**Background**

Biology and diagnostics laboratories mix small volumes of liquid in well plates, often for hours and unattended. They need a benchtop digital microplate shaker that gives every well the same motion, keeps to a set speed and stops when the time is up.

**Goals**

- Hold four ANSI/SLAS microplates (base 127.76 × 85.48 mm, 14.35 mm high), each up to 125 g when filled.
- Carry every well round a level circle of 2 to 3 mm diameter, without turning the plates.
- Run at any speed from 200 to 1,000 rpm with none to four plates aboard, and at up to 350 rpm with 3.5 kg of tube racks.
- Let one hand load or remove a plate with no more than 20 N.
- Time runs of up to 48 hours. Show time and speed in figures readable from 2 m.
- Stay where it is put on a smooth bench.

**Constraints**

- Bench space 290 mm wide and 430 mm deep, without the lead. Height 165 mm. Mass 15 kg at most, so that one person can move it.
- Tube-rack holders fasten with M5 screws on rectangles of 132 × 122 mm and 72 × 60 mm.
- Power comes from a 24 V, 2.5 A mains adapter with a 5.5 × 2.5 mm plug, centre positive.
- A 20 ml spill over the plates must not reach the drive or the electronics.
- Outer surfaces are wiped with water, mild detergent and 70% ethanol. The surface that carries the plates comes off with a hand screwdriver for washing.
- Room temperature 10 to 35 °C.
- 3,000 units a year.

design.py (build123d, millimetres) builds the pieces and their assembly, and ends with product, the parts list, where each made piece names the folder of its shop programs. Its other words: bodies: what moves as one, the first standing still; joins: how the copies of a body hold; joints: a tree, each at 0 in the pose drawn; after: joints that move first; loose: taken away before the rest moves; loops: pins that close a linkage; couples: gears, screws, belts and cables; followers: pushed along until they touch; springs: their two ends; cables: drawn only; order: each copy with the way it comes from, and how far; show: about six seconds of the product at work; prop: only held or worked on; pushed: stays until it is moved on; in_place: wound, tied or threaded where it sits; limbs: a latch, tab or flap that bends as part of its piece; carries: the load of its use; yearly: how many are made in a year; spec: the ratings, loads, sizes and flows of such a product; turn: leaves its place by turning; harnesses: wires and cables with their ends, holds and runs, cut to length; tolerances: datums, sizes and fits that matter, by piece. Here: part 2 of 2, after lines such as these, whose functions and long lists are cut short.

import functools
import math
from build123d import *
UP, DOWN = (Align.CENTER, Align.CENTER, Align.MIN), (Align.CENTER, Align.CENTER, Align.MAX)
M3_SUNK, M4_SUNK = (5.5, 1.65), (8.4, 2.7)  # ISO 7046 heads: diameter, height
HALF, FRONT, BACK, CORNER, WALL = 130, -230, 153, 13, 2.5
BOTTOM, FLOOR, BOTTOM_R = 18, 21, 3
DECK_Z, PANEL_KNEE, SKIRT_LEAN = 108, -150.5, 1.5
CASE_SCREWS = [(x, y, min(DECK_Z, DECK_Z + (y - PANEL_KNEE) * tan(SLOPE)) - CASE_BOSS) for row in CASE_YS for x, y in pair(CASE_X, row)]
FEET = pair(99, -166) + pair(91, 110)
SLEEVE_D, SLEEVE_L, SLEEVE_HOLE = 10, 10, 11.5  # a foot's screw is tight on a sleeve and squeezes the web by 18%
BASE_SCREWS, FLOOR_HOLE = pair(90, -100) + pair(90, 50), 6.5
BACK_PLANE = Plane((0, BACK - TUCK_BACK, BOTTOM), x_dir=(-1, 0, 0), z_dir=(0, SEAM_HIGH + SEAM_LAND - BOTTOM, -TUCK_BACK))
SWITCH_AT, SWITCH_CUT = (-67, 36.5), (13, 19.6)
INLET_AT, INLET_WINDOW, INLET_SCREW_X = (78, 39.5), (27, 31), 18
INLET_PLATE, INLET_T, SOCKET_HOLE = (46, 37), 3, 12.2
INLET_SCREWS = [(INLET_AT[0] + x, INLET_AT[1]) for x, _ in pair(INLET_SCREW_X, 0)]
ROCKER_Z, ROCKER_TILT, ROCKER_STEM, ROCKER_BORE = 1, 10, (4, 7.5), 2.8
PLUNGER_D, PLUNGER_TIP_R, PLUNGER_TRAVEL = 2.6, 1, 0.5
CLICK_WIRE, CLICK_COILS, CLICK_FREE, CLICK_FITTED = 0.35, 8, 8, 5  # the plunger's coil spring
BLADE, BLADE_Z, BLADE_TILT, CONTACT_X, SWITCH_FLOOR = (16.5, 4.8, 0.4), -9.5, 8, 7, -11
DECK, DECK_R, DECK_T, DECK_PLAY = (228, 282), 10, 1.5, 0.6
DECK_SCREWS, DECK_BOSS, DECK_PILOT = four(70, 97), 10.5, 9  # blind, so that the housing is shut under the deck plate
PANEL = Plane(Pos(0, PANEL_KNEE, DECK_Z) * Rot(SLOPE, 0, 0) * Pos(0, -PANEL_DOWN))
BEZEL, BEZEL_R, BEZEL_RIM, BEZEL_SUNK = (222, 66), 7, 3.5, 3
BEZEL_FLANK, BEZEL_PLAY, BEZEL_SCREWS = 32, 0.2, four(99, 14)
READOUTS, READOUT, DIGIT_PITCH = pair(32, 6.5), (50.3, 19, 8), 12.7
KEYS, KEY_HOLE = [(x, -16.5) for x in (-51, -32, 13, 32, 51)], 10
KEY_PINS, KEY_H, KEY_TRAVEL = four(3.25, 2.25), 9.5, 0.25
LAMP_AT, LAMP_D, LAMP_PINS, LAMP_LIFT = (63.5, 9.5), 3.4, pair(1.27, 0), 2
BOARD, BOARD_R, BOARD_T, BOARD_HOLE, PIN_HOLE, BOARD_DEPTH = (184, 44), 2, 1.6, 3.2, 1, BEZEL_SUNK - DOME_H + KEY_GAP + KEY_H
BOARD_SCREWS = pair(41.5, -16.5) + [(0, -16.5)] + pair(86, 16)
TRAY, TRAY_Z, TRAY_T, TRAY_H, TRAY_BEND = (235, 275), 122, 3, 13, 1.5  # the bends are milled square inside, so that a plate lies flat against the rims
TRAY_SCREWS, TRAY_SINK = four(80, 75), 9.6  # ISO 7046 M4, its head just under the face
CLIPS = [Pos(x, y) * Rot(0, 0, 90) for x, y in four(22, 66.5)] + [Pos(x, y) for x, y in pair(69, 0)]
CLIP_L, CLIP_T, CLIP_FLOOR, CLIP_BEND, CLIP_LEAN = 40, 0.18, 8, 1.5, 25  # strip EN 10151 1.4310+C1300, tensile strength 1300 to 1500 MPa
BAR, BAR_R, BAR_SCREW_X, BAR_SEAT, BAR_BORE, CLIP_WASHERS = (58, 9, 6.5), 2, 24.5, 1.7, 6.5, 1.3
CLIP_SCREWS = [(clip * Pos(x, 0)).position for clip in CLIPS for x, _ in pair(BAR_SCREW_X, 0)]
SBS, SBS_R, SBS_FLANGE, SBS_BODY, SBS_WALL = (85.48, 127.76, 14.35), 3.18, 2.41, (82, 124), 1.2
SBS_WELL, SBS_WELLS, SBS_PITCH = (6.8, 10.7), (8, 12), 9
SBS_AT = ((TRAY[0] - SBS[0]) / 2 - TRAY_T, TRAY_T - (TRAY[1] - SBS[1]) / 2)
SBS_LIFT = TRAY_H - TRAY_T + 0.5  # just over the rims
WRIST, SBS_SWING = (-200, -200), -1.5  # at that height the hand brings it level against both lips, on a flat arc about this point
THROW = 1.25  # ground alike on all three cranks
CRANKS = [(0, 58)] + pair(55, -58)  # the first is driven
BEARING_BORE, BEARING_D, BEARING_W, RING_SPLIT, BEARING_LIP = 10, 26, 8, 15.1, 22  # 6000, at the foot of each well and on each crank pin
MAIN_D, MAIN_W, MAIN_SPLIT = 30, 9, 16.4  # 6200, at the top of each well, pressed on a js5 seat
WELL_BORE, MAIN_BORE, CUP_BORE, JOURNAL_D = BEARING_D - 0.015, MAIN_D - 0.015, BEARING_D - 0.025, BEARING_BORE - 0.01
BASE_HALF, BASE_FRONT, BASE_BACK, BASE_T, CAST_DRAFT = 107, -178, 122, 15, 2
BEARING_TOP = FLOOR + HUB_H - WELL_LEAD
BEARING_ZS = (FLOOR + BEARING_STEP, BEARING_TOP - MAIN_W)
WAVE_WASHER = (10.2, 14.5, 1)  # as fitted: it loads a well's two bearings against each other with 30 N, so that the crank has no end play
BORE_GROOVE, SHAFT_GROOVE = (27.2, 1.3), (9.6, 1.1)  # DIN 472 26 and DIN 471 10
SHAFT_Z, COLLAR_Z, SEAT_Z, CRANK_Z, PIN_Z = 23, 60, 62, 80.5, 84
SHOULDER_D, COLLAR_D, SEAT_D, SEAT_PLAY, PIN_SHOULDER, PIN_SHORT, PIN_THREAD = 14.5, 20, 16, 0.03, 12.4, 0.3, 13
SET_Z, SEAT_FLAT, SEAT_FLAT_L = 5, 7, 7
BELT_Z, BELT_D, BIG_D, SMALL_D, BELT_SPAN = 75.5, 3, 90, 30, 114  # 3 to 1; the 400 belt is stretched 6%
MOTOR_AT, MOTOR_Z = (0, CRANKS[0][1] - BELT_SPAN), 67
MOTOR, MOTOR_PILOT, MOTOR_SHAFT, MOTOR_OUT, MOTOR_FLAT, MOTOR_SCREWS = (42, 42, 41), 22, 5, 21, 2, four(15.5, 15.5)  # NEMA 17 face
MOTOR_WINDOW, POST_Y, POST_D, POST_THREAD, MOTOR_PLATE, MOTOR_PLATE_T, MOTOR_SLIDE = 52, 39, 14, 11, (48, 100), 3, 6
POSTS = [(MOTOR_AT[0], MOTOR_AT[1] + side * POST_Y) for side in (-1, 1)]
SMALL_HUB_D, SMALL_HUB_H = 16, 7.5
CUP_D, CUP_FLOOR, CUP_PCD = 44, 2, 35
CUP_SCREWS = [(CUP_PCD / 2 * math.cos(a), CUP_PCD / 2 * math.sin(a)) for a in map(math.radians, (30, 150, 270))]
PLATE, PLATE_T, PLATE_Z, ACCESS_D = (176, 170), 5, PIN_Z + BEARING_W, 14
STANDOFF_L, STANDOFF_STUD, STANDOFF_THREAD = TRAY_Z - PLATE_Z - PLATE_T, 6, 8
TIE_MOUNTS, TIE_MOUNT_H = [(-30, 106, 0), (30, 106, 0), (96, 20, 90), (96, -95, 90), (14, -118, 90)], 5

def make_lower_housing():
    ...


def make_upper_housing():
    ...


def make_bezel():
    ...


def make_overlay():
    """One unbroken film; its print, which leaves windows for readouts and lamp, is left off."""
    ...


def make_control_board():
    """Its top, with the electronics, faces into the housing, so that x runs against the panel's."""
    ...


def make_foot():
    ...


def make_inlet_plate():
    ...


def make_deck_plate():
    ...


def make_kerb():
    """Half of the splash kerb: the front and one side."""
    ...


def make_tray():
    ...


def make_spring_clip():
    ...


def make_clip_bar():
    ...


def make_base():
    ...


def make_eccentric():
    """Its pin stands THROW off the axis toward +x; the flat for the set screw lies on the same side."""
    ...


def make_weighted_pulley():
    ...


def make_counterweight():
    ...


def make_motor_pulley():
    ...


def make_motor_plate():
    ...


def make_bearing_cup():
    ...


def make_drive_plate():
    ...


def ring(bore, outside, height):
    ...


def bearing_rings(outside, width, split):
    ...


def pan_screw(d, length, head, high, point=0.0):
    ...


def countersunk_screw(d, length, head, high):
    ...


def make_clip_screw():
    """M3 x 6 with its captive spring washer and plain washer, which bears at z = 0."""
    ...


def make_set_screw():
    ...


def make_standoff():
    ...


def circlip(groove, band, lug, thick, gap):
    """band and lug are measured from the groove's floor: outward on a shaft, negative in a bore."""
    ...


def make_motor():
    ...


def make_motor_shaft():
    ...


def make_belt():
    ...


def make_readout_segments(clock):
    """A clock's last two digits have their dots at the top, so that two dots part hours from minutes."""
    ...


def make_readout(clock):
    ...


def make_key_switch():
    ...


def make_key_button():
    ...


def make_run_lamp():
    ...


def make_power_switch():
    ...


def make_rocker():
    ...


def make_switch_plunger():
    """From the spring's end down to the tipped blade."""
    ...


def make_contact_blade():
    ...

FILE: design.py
def make_dc_socket():
    with BuildPart() as socket:
        Cylinder(6, 14, align=DOWN)
        Cylinder(6.9, 2, align=UP)
        chamfer(socket.edges().group_by(Axis.Z)[-1], 0.5)
        with Locations((0, 0, 2)):
            Hole(3.15, 10)
    return socket.part


def make_socket_contacts():
    with BuildPart() as contacts:
        with Locations((0, 0, -8)):
            Cylinder(1.22, 9, align=UP)
        with Locations((0, 0, -14), (0, -4, -14), (0, 4, -14)):
            Box(2.2, 0.4, 4.5, align=DOWN)
    return contacts.part


def make_socket_nut():
    with BuildPart() as nut:
        with BuildSketch():
            RegularPolygon(7, 6, major_radius=False, rotation=30)
            Circle(6, mode=Mode.SUBTRACT)
        extrude(amount=-4.3)
    return nut.part


def make_dc_plug():
    """The adapter's plug: barrel 5.5 x 2.5, centre positive."""
    with BuildPart() as plug:
        Cylinder(5, 20, align=UP)
        fillet(plug.edges(), 0.8)
        with Locations((0, 0, 20)):
            Cone(3.8, 2.8, 10, align=UP)
        Cylinder(5.5 / 2, 9.5, align=DOWN)
        Cylinder(2.5 / 2, 9.5, align=DOWN, mode=Mode.SUBTRACT)
    return plug.part


def make_tie_mount():
    with BuildPart() as mount:
        Box(19, 19, 1.5, align=UP)
        Box(9, 9, TIE_MOUNT_H, align=UP)
        with Locations((0, 0, 1.5)):
            Box(4, 9, 2, align=UP, mode=Mode.SUBTRACT)
    return mount.part


def make_microplate():
    with BuildPart() as plate:
        for inset, mode in ((0, Mode.ADD), (SBS_WALL, Mode.SUBTRACT)):
            for width, length, height in ((*SBS[:2], SBS_FLANGE), (*SBS_BODY, SBS[2])):
                with BuildSketch():
                    RectangleRounded(width - 2 * inset, length - 2 * inset, SBS_R - inset)
                extrude(amount=height - inset, mode=mode)
        with Locations((0, 0, SBS[2])):
            Box(*[count * SBS_PITCH for count in SBS_WELLS], SBS_WELL[1] + SBS_WALL, align=DOWN)
            with GridLocations(SBS_PITCH, SBS_PITCH, *SBS_WELLS):
                Hole(SBS_WELL[0] / 2, SBS_WELL[1])
    return plate.part


# Places
FLIP, ALONG_X = Rot(180, 0, 0), Rot(0, 90, 0)
ON_CRANK = [Pos(x, y) * Rot(0, 0, 90) for x, y in CRANKS]
ON_TABLE = Pos(0, THROW)
ON_TRAY = ON_TABLE * Pos(0, 0, TRAY_Z + TRAY_T)
IN_BAY = ON_TRAY * Pos(SBS_AT)
ON_PANEL, ON_BACK = PANEL.location, BACK_PLANE.location
ON_BOARD = ON_PANEL * Pos(0, 0, -BOARD_DEPTH)
ON_MOTOR = Pos(*MOTOR_AT, MOTOR_Z)
ON_SWITCH = ON_BACK * Pos(*SWITCH_AT) * Rot(0, 0, 90)
ON_ROCKER = ON_SWITCH * Pos(0, 0, ROCKER_Z) * Rot(0, ROCKER_TILT, 0)
ON_PLUNGER = ON_ROCKER * Pos(0, 0, -CLICK_FITTED)
ON_BLADE = ON_SWITCH * Pos(0, 0, BLADE_Z) * Rot(0, -BLADE_TILT, 0)
ON_SOCKET = ON_BACK * Pos(*INLET_AT, -WALL)

if __name__ == "__main__":
    inner_ring, outer_ring = bearing_rings(BEARING_D, BEARING_W, RING_SPLIT)
    main_inner, main_outer = bearing_rings(MAIN_D, MAIN_W, MAIN_SPLIT)
    bearings = [Pos(x, y, BEARING_ZS[0]) for x, y in CRANKS] + [ON_TABLE * Pos(x, y, PIN_Z) for x, y in CRANKS]
    m3_screw, m4_screw, base_screw, foot_screw = pan_screw(3, 6, 5.6, 2.4), pan_screw(4, 12, 8, 3.1), pan_screw(5, 16, 9.5, 3.7), pan_screw(5, 20, 9.5, 3.7)
    board_screw, small_screw, case_screw = pan_screw(2.9, 8, 5.5, 2.4, 2.3), pan_screw(2.9, 9.5, 5.5, 2.4, 2.3), pan_screw(3.5, 13, 6.6, 2.9, 2.8)
    tray_screw, inlet_screw, clip_screw, set_screw = countersunk_screw(4, 8, *M4_SUNK), countersunk_screw(3, 6, *M3_SUNK), make_clip_screw(), make_set_screw()
    m4_washer, m5_washer, wave_washer, sleeve = ring(4.3, 12, 1), ring(5.3, 15, 1), ring(*WAVE_WASHER), ring(5.3, SLEEVE_D, SLEEVE_L)
    bore_clip, shaft_clip = circlip(BORE_GROOVE[0], -2.4, -4.7, 1.2, 5.3), circlip(SHAFT_GROOVE[0], 1.6, 3.3, 1, 2.4)
    under_tub, under_feet = [Pos(x, y, BOTTOM) for x, y in BASE_SCREWS], [Pos(x, y, FLOOR - SLEEVE_L) for x, y in FEET]
    foot, kerb, clip, bar, eccentric = make_foot(), make_kerb(), make_spring_clip(), make_clip_bar(), make_eccentric()
    weight, cup, standoff, mount = make_counterweight(), make_bearing_cup(), make_standoff(), make_tie_mount()
    key_switch, key_button = make_key_switch(), make_key_button()
    assembly = Compound(children=[
        Location() * make_lower_housing(),  # Lower housing-1
        Location() * make_upper_housing(),  # Upper housing-1
        *[Pos(x, y, z - WALL) * FLIP * case_screw for x, y, z in CASE_SCREWS],  # Case screw
        *[Pos(x, y) * foot for x, y in FEET],  # Foot
        *[place * sleeve for place in under_feet],  # Foot sleeve
        *[place * FLIP * m5_washer for place in under_tub + under_feet],  # Base washer
        *[place * Pos(0, 0, -1) * FLIP * base_screw for place in under_tub],  # Base screw, nylon patch
        *[place * Pos(0, 0, -1) * FLIP * foot_screw for place in under_feet],  # Foot screw, nylon patch
        Pos(0, 0, DECK_Z - DECK_T) * make_deck_plate(),  # Deck plate-1
        *[Pos(0, 0, DECK_Z) * Rot(0, 0, turn) * kerb for turn in (0, 180)],  # Kerb
        *[Pos(x, y, DECK_Z) * small_screw for x, y in DECK_SCREWS],  # Tapping screw
        ON_PANEL * make_bezel(),  # Bezel-1
        *[ON_BOARD * Pos(x, y, -WALL) * FLIP * small_screw for x, y in BEZEL_SCREWS],  # Tapping screw
        ON_PANEL * Pos(0, 0, -BEZEL_SUNK) * make_overlay(),  # Keypad overlay-1
        ON_BOARD * Rot(0, 180, 0) * make_control_board(),  # Control board-1
        *[ON_BOARD * Pos(x, y, -BOARD_T) * FLIP * board_screw for x, y in BOARD_SCREWS],  # Board screw
        ON_BOARD * Pos(*READOUTS[0]) * make_readout(clock=True),  # Clock readout-1
        ON_BOARD * Pos(*READOUTS[0]) * make_readout_segments(clock=True),  # Clock readout LED segments-1
        ON_BOARD * Pos(*READOUTS[1]) * make_readout(clock=False),  # Readout-1
        ON_BOARD * Pos(*READOUTS[1]) * make_readout_segments(clock=False),  # Readout LED segments-1
        *[ON_BOARD * Pos(x, y) * key_switch for x, y in KEYS],  # Key switch
        *[ON_BOARD * Pos(x, y) * key_button for x, y in KEYS],  # Key button
        ON_BOARD * Pos(*LAMP_AT, LAMP_LIFT) * make_run_lamp(),  # Run lamp-1
        ON_SWITCH * make_power_switch(),  # Power switch-1
        ON_ROCKER * make_rocker(),  # Rocker-1
        ON_PLUNGER * ring(PLUNGER_D - 2 * CLICK_WIRE, PLUNGER_D, CLICK_FITTED),  # Switch spring-1
        ON_PLUNGER * make_switch_plunger(),  # Switch plunger-1
        ON_BLADE * make_contact_blade(),  # Contact blade-1
        ON_SOCKET * Pos(0, 0, -INLET_T) * make_inlet_plate(),  # Inlet plate-1
        *[ON_BACK * Pos(x, y) * inlet_screw for x, y in INLET_SCREWS],  # Inlet screw
        ON_SOCKET * make_dc_socket(),  # DC socket-1
        ON_SOCKET * make_socket_contacts(),  # Socket contacts-1
        ON_SOCKET * Pos(0, 0, -INLET_T) * make_socket_nut(),  # Socket nut-1
        ON_SOCKET * Pos(0, 0, 2) * make_dc_plug(),  # DC plug-1
        Pos(0, 0, FLOOR) * make_base(),  # Base-1
        *[Pos(x, y, FLOOR + BASE_T) * Rot(0, 0, turn) * mount for x, y, turn in TIE_MOUNTS],  # Tie mount
        *[place * outer_ring for place in bearings],  # Bearing outer ring
        *[place * inner_ring for place in bearings],  # Bearing inner ring
        *[Pos(x, y, BEARING_ZS[1]) * main_outer for x, y in CRANKS],  # Main bearing outer ring
        *[Pos(x, y, BEARING_ZS[1]) * main_inner for x, y in CRANKS],  # Main bearing inner ring
        *[Pos(x, y, BEARING_ZS[0] + BEARING_W) * bore_clip for x, y in CRANKS],  # Bore circlip
        *[place * Pos(0, 0, SHAFT_Z) * eccentric for place in ON_CRANK],  # Eccentric
        *[Pos(x, y, BEARING_ZS[0] - WAVE_WASHER[2]) * wave_washer for x, y in CRANKS],  # Wave washer
        *[Pos(x, y, BEARING_ZS[0] - WAVE_WASHER[2] - 1) * shaft_clip for x, y in CRANKS],  # Shaft circlip
        ON_CRANK[0] * Pos(0, 0, SEAT_Z) * make_weighted_pulley(),  # Weighted pulley-1
        *[place * Pos(0, 0, SEAT_Z) * weight for place in ON_CRANK[1:]],  # Counterweight
        *[place * Pos(SEAT_FLAT + 6, 0, SEAT_Z + SET_Z) * ALONG_X * set_screw for place in ON_CRANK],  # Set screw, thread lock
        ON_MOTOR * make_motor(),  # Motor-1
        ON_MOTOR * make_motor_shaft(),  # Motor shaft-1
        ON_MOTOR * make_motor_plate(),  # Motor plate-1
        *[ON_MOTOR * Pos(x, y, MOTOR_PLATE_T) * m3_screw for x, y in MOTOR_SCREWS],  # Motor screw, thread lock
        Pos(*MOTOR_AT, BELT_Z) * make_motor_pulley(),  # Motor pulley-1
        Pos(*MOTOR_AT, BELT_Z) * Pos(MOTOR_FLAT + 6, 0, SMALL_HUB_H) * ALONG_X * set_screw,  # Set screw, thread lock-4
        Pos(*CRANKS[0], BELT_Z) * make_belt(),  # Belt-1
        *[ON_TABLE * Pos(x, y, PIN_Z - CUP_FLOOR) * cup for x, y in CRANKS],  # Bearing cup
        *[ON_TABLE * Pos(x, y, PLATE_Z) * m4_washer for x, y in CRANKS],  # Crank washer
        *[ON_TABLE * Pos(x, y, PLATE_Z + 1) * m4_screw for x, y in CRANKS],  # Drive screw, thread lock
        ON_TABLE * Pos(0, 0, PLATE_Z) * make_drive_plate(),  # Drive plate-1
        *[ON_TABLE * Pos(x + u, y + v, PLATE_Z + PLATE_T) * m4_screw for x, y in CRANKS for u, v in CUP_SCREWS],  # Drive screw, thread lock
        *[Pos(x, y, MOTOR_Z + MOTOR_PLATE_T) * m4_screw for x, y in POSTS],  # Drive screw, thread lock
        *[ON_TABLE * Pos(x, y, PLATE_Z + PLATE_T) * standoff for x, y in TRAY_SCREWS],  # Standoff, thread lock
        ON_TABLE * Pos(0, 0, TRAY_Z) * make_tray(),  # Tray-1
        *[ON_TRAY * Pos(x, y, (4 - TRAY_SINK) / 2 + M4_SUNK[1]) * tray_screw for x, y in TRAY_SCREWS],  # Tray screw
        *[ON_TRAY * place * clip for place in CLIPS],  # Spring clip
        *[ON_TRAY * place * bar for place in CLIPS],  # Clip bar
        *[ON_TRAY * Pos(at) * Pos(0, 0, BAR_SEAT) * clip_screw for at in CLIP_SCREWS],  # Clip screw
        IN_BAY * make_microplate(),  # Microplate-1
    ])


def copies(name, last, first=1):
    return [f"{name}-{k}" for k in range(first, last + 1)]


def xyz(place, *local):
    return [round(v, 3) for v in (place * Pos(*local or (0, 0, 0))).position]


def way(place, *local):
    return [round(v, 5) for v in (Rot(*place.orientation) * Pos(*local)).position]


def made(folder, material, finish, **more):
    return {"folder": folder, "material": material, "finish": finish, **more}


def thread(d, pitch, start, end, male=False):
    return {"male": male, "d": d, "pitch": pitch, "from": list(start), "to": list(end)}


def put(names, side=(0, 0, 1), travel=30, **more):
    return {"put": [names] if isinstance(names, str) else names, "from": list(side), "travel": travel, **more}


def tie(k, bundle):
    x, y, turn = TIE_MOUNTS[k - 1]
    return {"tie": f"Tie mount-{k}", "at": [x, y, FLOOR + BASE_T + TIE_MOUNT_H + bundle / 2], "along": [0, -1, 0] if turn else [1, 0, 0]}


def bearing(k, name="Bearing"):
    return [f"{name} outer ring-{k}", f"{name} inner ring-{k}"]


def seat(x, y, z):
    return {"at": [x, y, z], "size": [-0.008, 0.008]}


def clip_leaf(name, k):
    """The leaf of clip k that faces the front right bay: it bends back from the top of its root bend until it stands upright."""
    place, r, lean = ON_TRAY * CLIPS[k - 1], CLIP_BEND + CLIP_T / 2, math.radians(CLIP_LEAN)
    y, z = CLIP_FLOOR / 2 + r * math.cos(lean), round(CLIP_BEND + CLIP_T - r * math.sin(lean), 1)
    return {"name": name, "of": f"Spring clip-{k}", "box": [[-CLIP_L, -CLIP_L, z], [CLIP_L, -CLIP_FLOOR / 2, CLIP_L]],
            "at": xyz(place, 0, -y, z), "axis": way(place, -1, 0, 0), "range": [0, CLIP_LEAN]}


def crank_body(k):
    return [f"Eccentric-{k}", f"Shaft circlip-{k}", f"Wave washer-{k}", f"{SET_SCREW}-{k}", f"Crank washer-{k}", f"{DRIVE_SCREW}-{k}",
            f"Main bearing inner ring-{k}", f"Bearing inner ring-{k}", f"Bearing inner ring-{k + 3}"]


DRIVE_SCREW, SET_SCREW, MOTOR_SCREW, STANDOFF = [f"{name}, thread lock" for name in ("Drive screw", "Set screw", "Motor screw", "Standoff")]
BASE_SCREW, FOOT_SCREW = "Base screw, nylon patch", "Foot screw, nylon patch"  # a dry lock, since liquid ones crack the tub's ABS
GREY_COAT, Z, BELOW = "#b4b6be paint", [0, 0, 1], (0, 0, -1)
PANEL_OUT, PANEL_IN, BACK_OUT, BACK_IN = way(ON_PANEL, 0, 0, 1), way(ON_PANEL, 0, 0, -1), way(ON_BACK, 0, 0, 1), way(ON_BACK, 0, 0, -1)
MOTOR_UNIT = "brushless DC motor 42 square x 41 with Hall sensors, 24 V 26 W, 4000 rpm, 0.0625 N m, shaft 5 mm"
READOUT_UNIT = "LED display, four digits 14.2 mm, common cathode, white"
CLOCK_UNIT = "LED clock display, four digits 14.2 mm with two dots in the middle, common cathode, white"
BEARING_UNIT, MAIN_UNIT = "BEARING 6000, 2Z/C3", "BEARING 6200, 2Z/C3"  # shielded, with the larger clearance that tight seats need
KEY_UNIT = "tactile switch 6 x 6 x 9.5, through-hole, 1.6 N"
SWITCH_UNIT = f"snap-in rocker switch 21 x 15, one pole, 6 A, 3 N, with compression spring {CLICK_WIRE} x {PLUNGER_D} x {CLICK_FREE}, {CLICK_COILS} active coils, free length {CLICK_FREE}, 1.6 N/mm"
SOCKET_UNIT = "panel DC socket for plug 5.5 x 2.5, neck M12, 24 V 5 A"
MOTOR_LEADS = {"W": "blue", "V": "green", "U": "yellow", "GND": "black", "+5V": "red", "HALL1": "white", "HALL2": "grey", "HALL3": "brown"}
KEY_NAMES = ["time up", "time down", "speed up", "speed down", "run stop"]
LEAVES = {"side leaf": 2, "end leaf": 6}  # the two that press the plate, and their clips
SBS_GRIP = xyz(IN_BAY, 0, -6 * SBS_PITCH, SBS[2])  # fingers take the plate's long sides in front of the side leaf

product = {
    "name": "Digital microplate shaker",
    "yearly": 3000,
    "pieces": {
        "Lower housing": made("lower_housing", "ABS", "#eeecf3 plastic"),
        "Upper housing": made("upper_housing", "ABS", "#b4b6be plastic"),
        "Bezel": made("bezel", "ABS", "#1749c4 plastic"),
        "Keypad overlay": made("overlay", "PC", "#1f2d62 clear plastic", flexible=True),
        "Control board": made("control_board", "FR4", "green"),  # without the firmware that keeps speed and time
        "Foot": made("foot", "rubber NBR", "black rubber"),
        "Inlet plate": made("inlet_plate", "steel DC01", "#eeecf3 paint"),
        "Deck plate": made("deck_plate", "steel DC01", GREY_COAT),
        "Kerb": made("kerb", "steel DC01", GREY_COAT),
        "Tray": made("tray", "steel DC01", GREY_COAT),
        "Spring clip": made("spring_clip", "stainless spring steel 301", "stainless steel", flexible=True),
        "Clip bar": made("clip_bar", "PA6", "black plastic"),
        "Base": made("base", "cast iron", "black paint"),
        "Eccentric": made("eccentric", "steel C45", "steel"),
        "Weighted pulley": made("weighted_pulley", "cast iron", "blackened steel"),
        "Counterweight": made("counterweight", "sintered steel", "blackened steel"),
        "Motor pulley": made("motor_pulley", "aluminium 6061-T6", "aluminium"),
        "Motor plate": made("motor_plate", "steel DC01", "zinc steel"),
        "Bearing cup": made("bearing_cup", "aluminium 6061-T6", "aluminium"),
        "Drive plate": made("drive_plate", "aluminium 5052-H32", "aluminium"),
        "Case screw": {"bought": "TAPPING 3.5x13"},
        "Tapping screw": {"bought": "TAPPING 2.9x9.5"},
        "Board screw": {"bought": "TAPPING 2.9x8"},
        BASE_SCREW: {"bought": "ISO7045 M5x16"},
        FOOT_SCREW: {"bought": "ISO7045 M5x20"},
        "Foot sleeve": {"bought": "aluminium round spacer M5 x 10, plain, outside 10", "material": "aluminium", "finish": "plain aluminium", "grams": 1.5},
        DRIVE_SCREW: {"bought": "ISO7045 M4x12"},
        MOTOR_SCREW: {"bought": "ISO7045 M3x6"},
        SET_SCREW: {"bought": "ISO4026 M4x6"},
        "Clip screw": {"bought": "pan head screw M3 x 6 with captive spring washer and plain washer, cross recess", "material": "stainless steel", "finish": "stainless steel",
                       "threads": [thread(3, 0.5, (0, 0, 0), (0, 0, CLIP_WASHERS - 6), True)]},
        "Tray screw": {"bought": "countersunk screw ISO 7046 M4 x 8, cross recess, nylon patch", "material": "stainless steel", "finish": "stainless steel", "threads": [thread(4, 0.7, (0, 0, -M4_SUNK[1]), (0, 0, -8), True)]},
        "Inlet screw": {"bought": "countersunk screw ISO 7046 M3 x 6, cross recess", "material": "stainless steel", "finish": "stainless steel", "threads": [thread(3, 0.5, (0, 0, -M3_SUNK[1]), (0, 0, -6), True)]},
        "Base washer": {"bought": "large or penny washer ISO7093 M5, 15 x 1, zinc steel", "material": "steel", "finish": "zinc steel"},
        "Crank washer": {"bought": "large or penny washer ISO7093 M4, 12 x 1, zinc steel", "material": "steel", "finish": "zinc steel"},
        "Bearing outer ring": {"bought": BEARING_UNIT, "material": "bearing steel", "finish": "steel", "grams": 13},
        "Bearing inner ring": {"bought": BEARING_UNIT, "material": "bearing steel", "finish": "steel", "grams": 6},
        "Main bearing outer ring": {"bought": MAIN_UNIT, "material": "bearing steel", "finish": "steel", "grams": 23},
        "Main bearing inner ring": {"bought": MAIN_UNIT, "material": "bearing steel", "finish": "steel", "grams": 9},
        "Wave washer": {"bought": "wave spring washer 10.2 x 14.5 x 0.2 for bearing preload, free height 2, 30 N at 1", "material": "spring steel", "finish": "blackened spring steel", "grams": 0.15},
        "Bore circlip": {"bought": "bore circlip DIN 472 26 x 1.2, groove 27.2 x 1.3", "material": "spring steel", "finish": "blackened spring steel", "grams": 1.6},
        "Shaft circlip": {"bought": "shaft circlip DIN 471 10 x 1, groove 9.6 x 1.1", "material": "spring steel", "finish": "blackened spring steel", "grams": 0.4},
        STANDOFF: {"bought": "male-female hexagon standoff M4 x 25 + 6, 7 across flats, steel", "material": "steel", "finish": "zinc steel", "grams": 8,
                   "threads": [thread(4, 0.7, (0, 0, 0), (0, 0, -STANDOFF_STUD), True), thread(4, 0.7, (0, 0, STANDOFF_L), (0, 0, STANDOFF_L - STANDOFF_THREAD))]},
        "Motor": {"bought": MOTOR_UNIT, "material": "steel and copper", "finish": "black paint", "grams": 290, "threads": [thread(3, 0.5, (x, y, 0), (x, y, -4.5)) for x, y in MOTOR_SCREWS]},
        "Motor shaft": {"bought": MOTOR_UNIT, "material": "steel", "finish": "steel", "grams": 9},
        "Belt": {"bought": "elastic round belt, cord 3 mm, 400 mm loop", "material": "rubber PU", "finish": "green", "grams": 3.4},
        "Clock readout": {"bought": CLOCK_UNIT, "material": "epoxy", "finish": "black plastic", "grams": 7},
        "Clock readout LED segments": {"bought": CLOCK_UNIT, "material": "epoxy", "finish": "white plastic", "grams": 1},
        "Readout": {"bought": READOUT_UNIT, "material": "epoxy", "finish": "black plastic", "grams": 7},
        "Readout LED segments": {"bought": READOUT_UNIT, "material": "epoxy", "finish": "white plastic", "grams": 1},
        "Key switch": {"bought": KEY_UNIT, "material": "pa6", "finish": "black plastic", "grams": 0.25},
        "Key button": {"bought": KEY_UNIT, "material": "pom", "finish": "grey plastic", "grams": 0.09},
        "Run lamp": {"bought": "LED 3", "finish": "dark green plastic"},
        "Power switch": {"bought": SWITCH_UNIT, "material": "pa66", "finish": "black plastic", "grams": 2.8},
        "Rocker": {"bought": SWITCH_UNIT, "material": "pa66", "finish": "black plastic", "grams": 0.9},
        "Switch spring": {"bought": SWITCH_UNIT, "material": "spring steel", "finish": "steel", "grams": 0.05},
        "Switch plunger": {"bought": SWITCH_UNIT, "material": "pom", "finish": "white plastic", "grams": 0.03},
        "Contact blade": {"bought": SWITCH_UNIT, "material": "brass, silver-plated", "finish": "silver", "grams": 0.3},

        "DC socket": {"bought": SOCKET_UNIT, "material": "pa6, glass-filled", "finish": "black plastic", "grams": 2, "threads": [thread(12, 1, (0, 0, -14), (0, 0, 0), True)]},
        "Socket contacts": {"bought": SOCKET_UNIT, "material": "brass, nickel-plated", "finish": "nickel", "grams": 0.6},
        "Socket nut": {"bought": SOCKET_UNIT, "material": "brass, nickel-plated", "finish": "nickel", "grams": 2, "threads": [thread(12, 1, (0, 0, -4.3), (0, 0, 0))]},
        "DC plug": {"bought": "DC plug 5.5 x 2.5 on the lead of a mains adapter 24 V 2.5 A", "material": "pvc", "finish": "black plastic", "grams": 6},
        "Tie mount": {"bought": "self-adhesive cable tie mount 19 x 19", "material": "pa66", "finish": "white plastic", "grams": 0.9},
        "Microplate": {"bought": "SBS plate, 96 wells, 127.76 x 85.48 x 14.35", "material": "PS medical", "finish": "clear", "grams": 41, "prop": True},
    },
    "bodies": {
        "frame": ["Lower housing-1"],
        "rotor": ["Motor shaft-1", "Motor pulley-1", f"{SET_SCREW}-4"],
        "crank": ["Weighted pulley-1", *crank_body(1)],
        "left idler": ["Counterweight-1", *crank_body(2)],
        "right idler": ["Counterweight-2", *crank_body(3)],
        "table": ["Drive plate-1", "Tray-1", *copies("Bearing cup", 3), *copies("Bearing outer ring", 6, 4), *copies(DRIVE_SCREW, 12, 4), *copies(STANDOFF, 4),
                  *copies("Tray screw", 4), *copies("Spring clip", 6), *copies("Clip bar", 6), *copies("Clip screw", 12)],
        "microplate": ["Microplate-1"],
        "rocker": ["Rocker-1", "Switch spring-1"],
        "plunger": ["Switch plunger-1"],
        "blade": ["Contact blade-1"],
        "plug": ["DC plug-1"],
        **{f"{name} button": [f"Key button-{k}"] for k, name in enumerate(KEY_NAMES, 1)},
    },
    "joins": [
        *[[f"Bearing outer ring-{k}", "Base-1" if k < 4 else f"Bearing cup-{k - 3}", "press"] for k in range(1, 7)],
        *[[ring_copy, holder, "press"] for k in (1, 2, 3) for ring_copy, holder in zip(bearing(k, "Main bearing"), ("Base-1", f"Eccentric-{k}"))],
        *[[name, "Base-1", "snap"] for name in copies("Bore circlip", 3)],
        *[[f"Shaft circlip-{k}", f"Eccentric-{k}", "snap"] for k in (1, 2, 3)],
        *[[name, "Deck plate-1", "weld"] for name in copies("Kerb", 2)],  # a TIG tack at each tab, from inside
        ["Kerb-1", "Kerb-2", "weld"],
        *[[name, "Upper housing-1", "glue"] for name in ("Deck plate-1", "Bezel-1")],  # screws hold both; this is a bead of silicone round each that keeps spills out
        ["Keypad overlay-1", "Bezel-1", "glue"],
        *[[name, "Control board-1", "solder"] for name in ["Clock readout-1", "Readout-1", *copies("Key switch", 5), "Run lamp-1"]],
        *[[name, "Base-1", "glue"] for name in copies("Tie mount", len(TIE_MOUNTS))],
        ["Power switch-1", "Lower housing-1", "snap"],
    ],
    "joints": [
        {"name": "motor", "type": "hinge", "on": "frame", "moves": "rotor", "at": xyz(ON_MOTOR), "axis": Z},
        {"name": "orbit", "type": "hinge", "on": "frame", "moves": "crank", "at": [*CRANKS[0], BEARING_TOP], "axis": Z},
        {"name": "crank pin", "type": "hinge", "on": "crank", "moves": "table", "at": xyz(ON_TABLE, *CRANKS[0], PIN_Z), "axis": Z},
        *[{"name": name, "type": "hinge", "on": "frame", "moves": name, "at": [x, y, BEARING_TOP], "axis": Z} for name, (x, y) in zip(("left idler", "right idler"), CRANKS[1:])],
        {"name": "plate", "type": "turn-slide", "on": "table", "moves": "microplate", "at": xyz(IN_BAY, *WRIST, 0), "axis": Z,
         "range": {"slide": [0, SBS_LIFT], "turn": [SBS_SWING, 0]}, "after": {"plate.slide": SBS_LIFT}, "loose": True},
        {"name": "power", "type": "hinge", "on": "frame", "moves": "rocker", "at": xyz(ON_ROCKER), "axis": way(ON_SWITCH, 0, -1, 0), "range": [0, 2 * ROCKER_TILT]},
        {"name": "plunger", "type": "slide", "on": "rocker", "moves": "plunger", "at": xyz(ON_PLUNGER), "axis": way(ON_ROCKER, 0, 0, 1), "range": [0, PLUNGER_TRAVEL]},
        {"name": "blade", "type": "hinge", "on": "frame", "moves": "blade", "at": xyz(ON_BLADE), "axis": way(ON_SWITCH, 0, 1, 0), "range": [0, 2 * BLADE_TILT]},
        {"name": "plug", "type": "slide", "on": "frame", "moves": "plug", "at": xyz(ON_SOCKET), "axis": BACK_OUT, "range": [0, 12], "loose": True},
        *[{"name": name, "type": "slide", "on": "frame", "moves": f"{name} button", "at": xyz(ON_BOARD, x, y, KEY_H), "axis": PANEL_IN, "range": [0, KEY_TRAVEL]} for name, (x, y) in zip(KEY_NAMES, KEYS)],
    ],
    "loops": [{"between": ["table", name], "at": xyz(ON_TABLE, x, y, PIN_Z), "axis": Z} for name, (x, y) in zip(("left idler", "right idler"), CRANKS[1:])],
    "couples": [{"follows": "orbit", "drive": "motor", "between": ["Weighted pulley-1", "Motor pulley-1"], "belt": "Belt-1"}],
    "limbs": [clip_leaf(name, k) for name, k in LEAVES.items()],
    "followers": [
        *[{"joint": name, "between": [name, "Microplate-1"], "toward": -1} for name in LEAVES],
        {"joint": "blade", "between": ["Contact blade-1", "Rocker-1"], "pushed": True},
        {"joint": "plunger", "between": ["Switch plunger-1", "Contact blade-1"], "toward": -1},
    ],
    "springs": [{"copy": "Switch spring-1", "from": ["rocker", xyz(ON_ROCKER)], "to": ["plunger", xyz(ON_PLUNGER)]}],
    "carries": [{"on": ["Tray-1"], "newtons": 40}],  # 4 kg up to 400 rpm, 1 kg at 1200 rpm: 8 and 10 N are then left unbalanced, where the feet hold 40
    "order": [
        {"group": "motor", "steps": [put(["Motor-1", "Motor shaft-1"]), put("Motor plate-1"), put(copies(MOTOR_SCREW, 4)), put("Motor pulley-1"), put(f"{SET_SCREW}-4", (1, 0, 0))]},
        *[{"group": f"cup {k}", "steps": [put(f"Bearing cup-{k}"), put(bearing(k + 3))]} for k in (1, 2, 3)],
        *[{"group": f"shaft {k}", "steps": [put(f"Eccentric-{k}"), put(bearing(k, "Main bearing"), BELOW, 40)]} for k in (1, 2, 3)],  # pressed on by its inner ring
        {"group": "drive", "steps": [
            put("Base-1"), *[put(bearing(k), travel=40) for k in (1, 2, 3)], put(copies("Bore circlip", 3)),
            *[put(f"@shaft {k}", travel=45) for k in (1, 2, 3)],  # a sleeve presses the main bearing's outer ring, and the journal slides through the lower bearing
            put(copies("Wave washer", 3), BELOW), put(copies("Shaft circlip", 3), BELOW), put(["Weighted pulley-1", *copies("Counterweight", 2)], travel=40), put(copies(SET_SCREW, 3), (0, 1, 0), 10),
            put("@motor", travel=70), put(copies(DRIVE_SCREW, 14, 13)),
            {"put": ["Belt-1"], "in_place": "wound"},  # an endless belt, stretched over both pulleys
            *[put(f"@cup {k}") for k in (1, 2, 3)], put(copies("Crank washer", 3)), put(copies(DRIVE_SCREW, 3)),
            put("Drive plate-1"), put(copies(DRIVE_SCREW, 12, 4)),  # tightened once, while the plate orbits; for a new belt it lifts off the pins with its cups
            put(copies(STANDOFF, 4)), put(copies("Tie mount", len(TIE_MOUNTS)), travel=10)]},
        {"group": "inlet", "steps": [put("Inlet plate-1"), put(["DC socket-1", "Socket contacts-1"], BACK_OUT), put("Socket nut-1", BACK_IN)]},
        {"group": "board", "steps": [put("Control board-1"), *[put([f"{name}-1", f"{name} LED segments-1"], PANEL_OUT) for name in ("Clock readout", "Readout")],
                                     *[put([f"Key switch-{k}", f"Key button-{k}"], PANEL_OUT) for k in range(1, 6)], put("Run lamp-1", PANEL_OUT)]},
        {"group": "panel", "steps": [put("Bezel-1"), put("@board", PANEL_IN), put(copies("Board screw", 5), PANEL_IN), put("Keypad overlay-1", PANEL_OUT)]},
        {"group": "deck", "steps": [put("Deck plate-1"), put("Kerb-1"), put("Kerb-2")]},
        {"group": "top", "steps": [put("Upper housing-1"), put("@deck"), put(copies("Tapping screw", 4)), put("@panel", PANEL_OUT, 50), put(copies("Tapping screw", 8, 5), PANEL_IN, 15)]},
        {"group": "tray", "steps": [put("Tray-1"), put(copies("Spring clip", 6)), put(copies("Clip bar", 6)), put(copies("Clip screw", 12))]},
        put("Lower housing-1"), put("@inlet", BACK_IN), put(copies("Inlet screw", 2), BACK_OUT), put("@drive", travel=90),
        put(["Power switch-1", "Rocker-1", "Switch spring-1", "Switch plunger-1", "Contact blade-1"], BACK_OUT),
        put(copies("Foot", 4), BELOW), put(copies("Foot sleeve", 4), BELOW), put(copies("Base washer", 8), BELOW), put(copies(BASE_SCREW, 4) + copies(FOOT_SCREW, 4), BELOW),
        put("@top", travel=90), put(copies("Case screw", 6), BELOW, 100), put("@tray"), put(copies("Tray screw", 4)), put("DC plug-1", BACK_OUT),
        {"put": ["Microplate-1"], "path": [[0, 0, SBS_LIFT], [10, -10, 0], [0, 0, 20]]},
    ],
    "harnesses": [  # each ends in a loop on the base, long enough to lay the upper housing beside the tub
        {"name": "Supply", "after": "Power switch-1",
         "ends": {"jack": {"on": "Socket contacts-1", "by": "solder", "at": xyz(ON_SOCKET, 0, -2, -18.5), "out": BACK_IN, "pins": {"+": xyz(ON_SOCKET, 0, 0, -18.5), "-": xyz(ON_SOCKET, 0, -4, -18.5)}},
                  "switch": {"on": "Power switch-1", "by": "spade 4.8", "at": xyz(ON_SWITCH, 3.5, 0, -14), "out": BACK_IN, "pins": {"1": xyz(ON_SWITCH, 0, 0, -14), "2": xyz(ON_SWITCH, CONTACT_X, 0, -14)}},
                  "board": {"board": "Control board-1", "ref": "J1"}},
         "holds": {f"t{k}": tie(k, 3.6) for k in (1, 2, 3, 4)},
         "runs": [["jack", 65, "t1", 62, "t2", 55, "switch"], ["t2", 130, [80, 85, 42], "t3", 117, "t4", 230, [80, -120, 40], [45, -122, 39], [28, -137, 39], [45, -152, 39], [75, -150, 42], "board"]],
         "wires": [["+24V", "jack.+", "switch.1", "AWG20 red", 1.5], ["VIN", "switch.2", "board.1", "AWG20 orange", 1.5], ["GND", "jack.-", "board.2", "AWG20 black", 1.5]]},
        {"name": "Motor", "after": "Power switch-1",
         "ends": {"motor": {"on": "Motor-1", "by": "lead", "at": xyz(ON_MOTOR, 14, -MOTOR[1] / 2, -18), "out": [0, -1, 0], "row": Z, "pitch": 1.6}, "board": {"board": "Control board-1", "ref": "J2"}},
         "holds": {"t5": tie(5, 4.2)},
         "runs": [["motor", 48, "t5"], {"via": ["t5", 260, [0, -138, 40], [-30, -140, 39], [-48, -155, 39], [-30, -170, 39], [40, -168, 40], "board"], "cover": "ties"}],
         "wires": [[net, f"motor.{k}", f"board.{k}", f"AWG{22 if k < 4 else 26} {colour}", 1 if k < 4 else 0.02] for k, (net, colour) in enumerate(MOTOR_LEADS.items(), 1)]},
        {"name": "Adapter lead",  # its open end goes on into the bought mains adapter, which is not drawn
         "ends": {"plug": {"on": "DC socket-1", "drawn": "DC plug-1", "by": "barrel", "at": xyz(ON_SOCKET, 0, 0, 32), "out": BACK_OUT}, "adapter": {"by": "open", "at": [200, 198, 2], "out": [-1, 0.25, 0]}},
         "runs": [["plug", 305, [-55, 205, 40], [20, 205, 2], [135, 210, 2], "adapter"]],
         "cables": [{"kind": "2x0.75 adapter lead", "d": 4, "from": "adapter", "to": "plug", "cores": [["+24V", "1", "1", "red", 1.5], ["GND", "2", "2", "black", 1.5]]}]},
    ],
    "show": [{"move": {"power": 2 * ROCKER_TILT}, "seconds": 0.3}, {"move": {"run stop": KEY_TRAVEL}, "seconds": 0.4}, {"move": {"run stop": 0}, "seconds": 0.3},
             {"light": True, "seconds": 0.5}, {"move": {"motor": 8640}, "seconds": 5, "steady": True}],
    "tolerances": {
        "Eccentric": {"datums": [[SHOULDER_D / 2 - 0.7, 0, BEARING_TOP - SHAFT_Z], [BEARING_BORE / 2, 0, BEARING_TOP - MAIN_W / 2 - SHAFT_Z]], "features": [
            {"at": [BEARING_BORE / 2, 0, BEARING_TOP - MAIN_W / 2 - SHAFT_Z], "size": "js5"}, {"at": [JOURNAL_D / 2, 0, BEARING_ZS[0] + 2 - SHAFT_Z], "size": "js5"},
            {"at": [THROW + JOURNAL_D / 2, 0, PIN_Z + 2 - SHAFT_Z], "size": "js5", "position": 0.02}]},
        "Base": {"features": [seat(x + d / 2, y, z + 2 - FLOOR) for x, y in CRANKS for d, z in zip((WELL_BORE, MAIN_BORE), BEARING_ZS)]},
        "Bearing cup": {"features": [seat(CUP_BORE / 2, 0, CUP_FLOOR + 2)]},
    },
    "spec": {
        "volts": 24, "watts": 60,  # the adapter's rating; the shaker draws about 15 W
        "rpm": 1200, "grams": 12800, "size": [260, None, 145], "range_c": [5, 40], "meets": ["water", "ethanol"], "mates": [["Tray-1", "SBS nest"]],
        "acts": [
            {"act": "plug in the adapter", "joint": "plug", "from": 12, "to": 0, "grip": "DC plug-1", "at": xyz(ON_SOCKET, 0, 0, 14), "hold": "Lower housing-1",
             "by": ["contact spring of the bought socket"], "curve": [[12, 0], [9, 1], [6, 8], [1, 6], [0, 12]], "source": "usual values for such a socket"},
            {"act": "switch on", "joint": "power", "from": 0, "to": 2 * ROCKER_TILT, "grip": "Rocker-1", "at": xyz(ON_SWITCH, -6, 0, 4.4), "hold": "Lower housing-1",
             "by": ["Switch spring-1", ["Switch plunger-1", "Contact blade-1"]], "curve": [[0, 0], [0.5, 3.5], [10, 2.3], [11, 0], [19.5, -1], [20, 3]], "source": "worked"},
            {"act": "plate against the lips", "joint": "plate.turn", "from": SBS_SWING, "to": 0, "grip": "Microplate-1", "at": xyz(IN_BAY, 0, 0, SBS[2]), "hold": "Tray-1",
             "by": [*LEAVES], "curve": [[SBS_SWING, 0], [-1, 3], [-0.5, 8], [0, 15]], "source": "worked"},
            {"act": "plate in nest", "joint": "plate.slide", "from": SBS_LIFT, "to": 0, "grip": "Microplate-1", "at": SBS_GRIP, "hold": "Tray-1",
             "by": [*LEAVES], "curve": [[SBS_LIFT, 6.5], [7, 6.5], [5, 5], [4, 2.5], [0.2, 2], [0, 5]], "source": "worked"},
            # The finger presses the overlay's key, which closes KEY_GAP and then moves this button
            {"act": "key press", "joint": "run stop", "from": 0, "to": KEY_TRAVEL, "grip": "Key button-5", "at": xyz(ON_BOARD, *KEYS[4], KEY_H), "hold": "Lower housing-1",
             "by": ["snap dome of the bought switch", "embossed key of the overlay"], "curve": [[0, 1], [0.15, 3.4], [0.2, 2.7], [KEY_TRAVEL, 4]], "source": "worked"},
            {"act": "plate out of nest", "joint": "plate.slide", "from": 0, "to": SBS_LIFT, "grip": "Microplate-1", "at": SBS_GRIP, "hold": "Tray-1",
             "by": [*LEAVES], "curve": [[0, 0], [0.2, 6.5], [4, 5.5], [5, 7], [7, 14], [SBS_LIFT, 10.5]], "source": "worked"},
        ],
    },
}
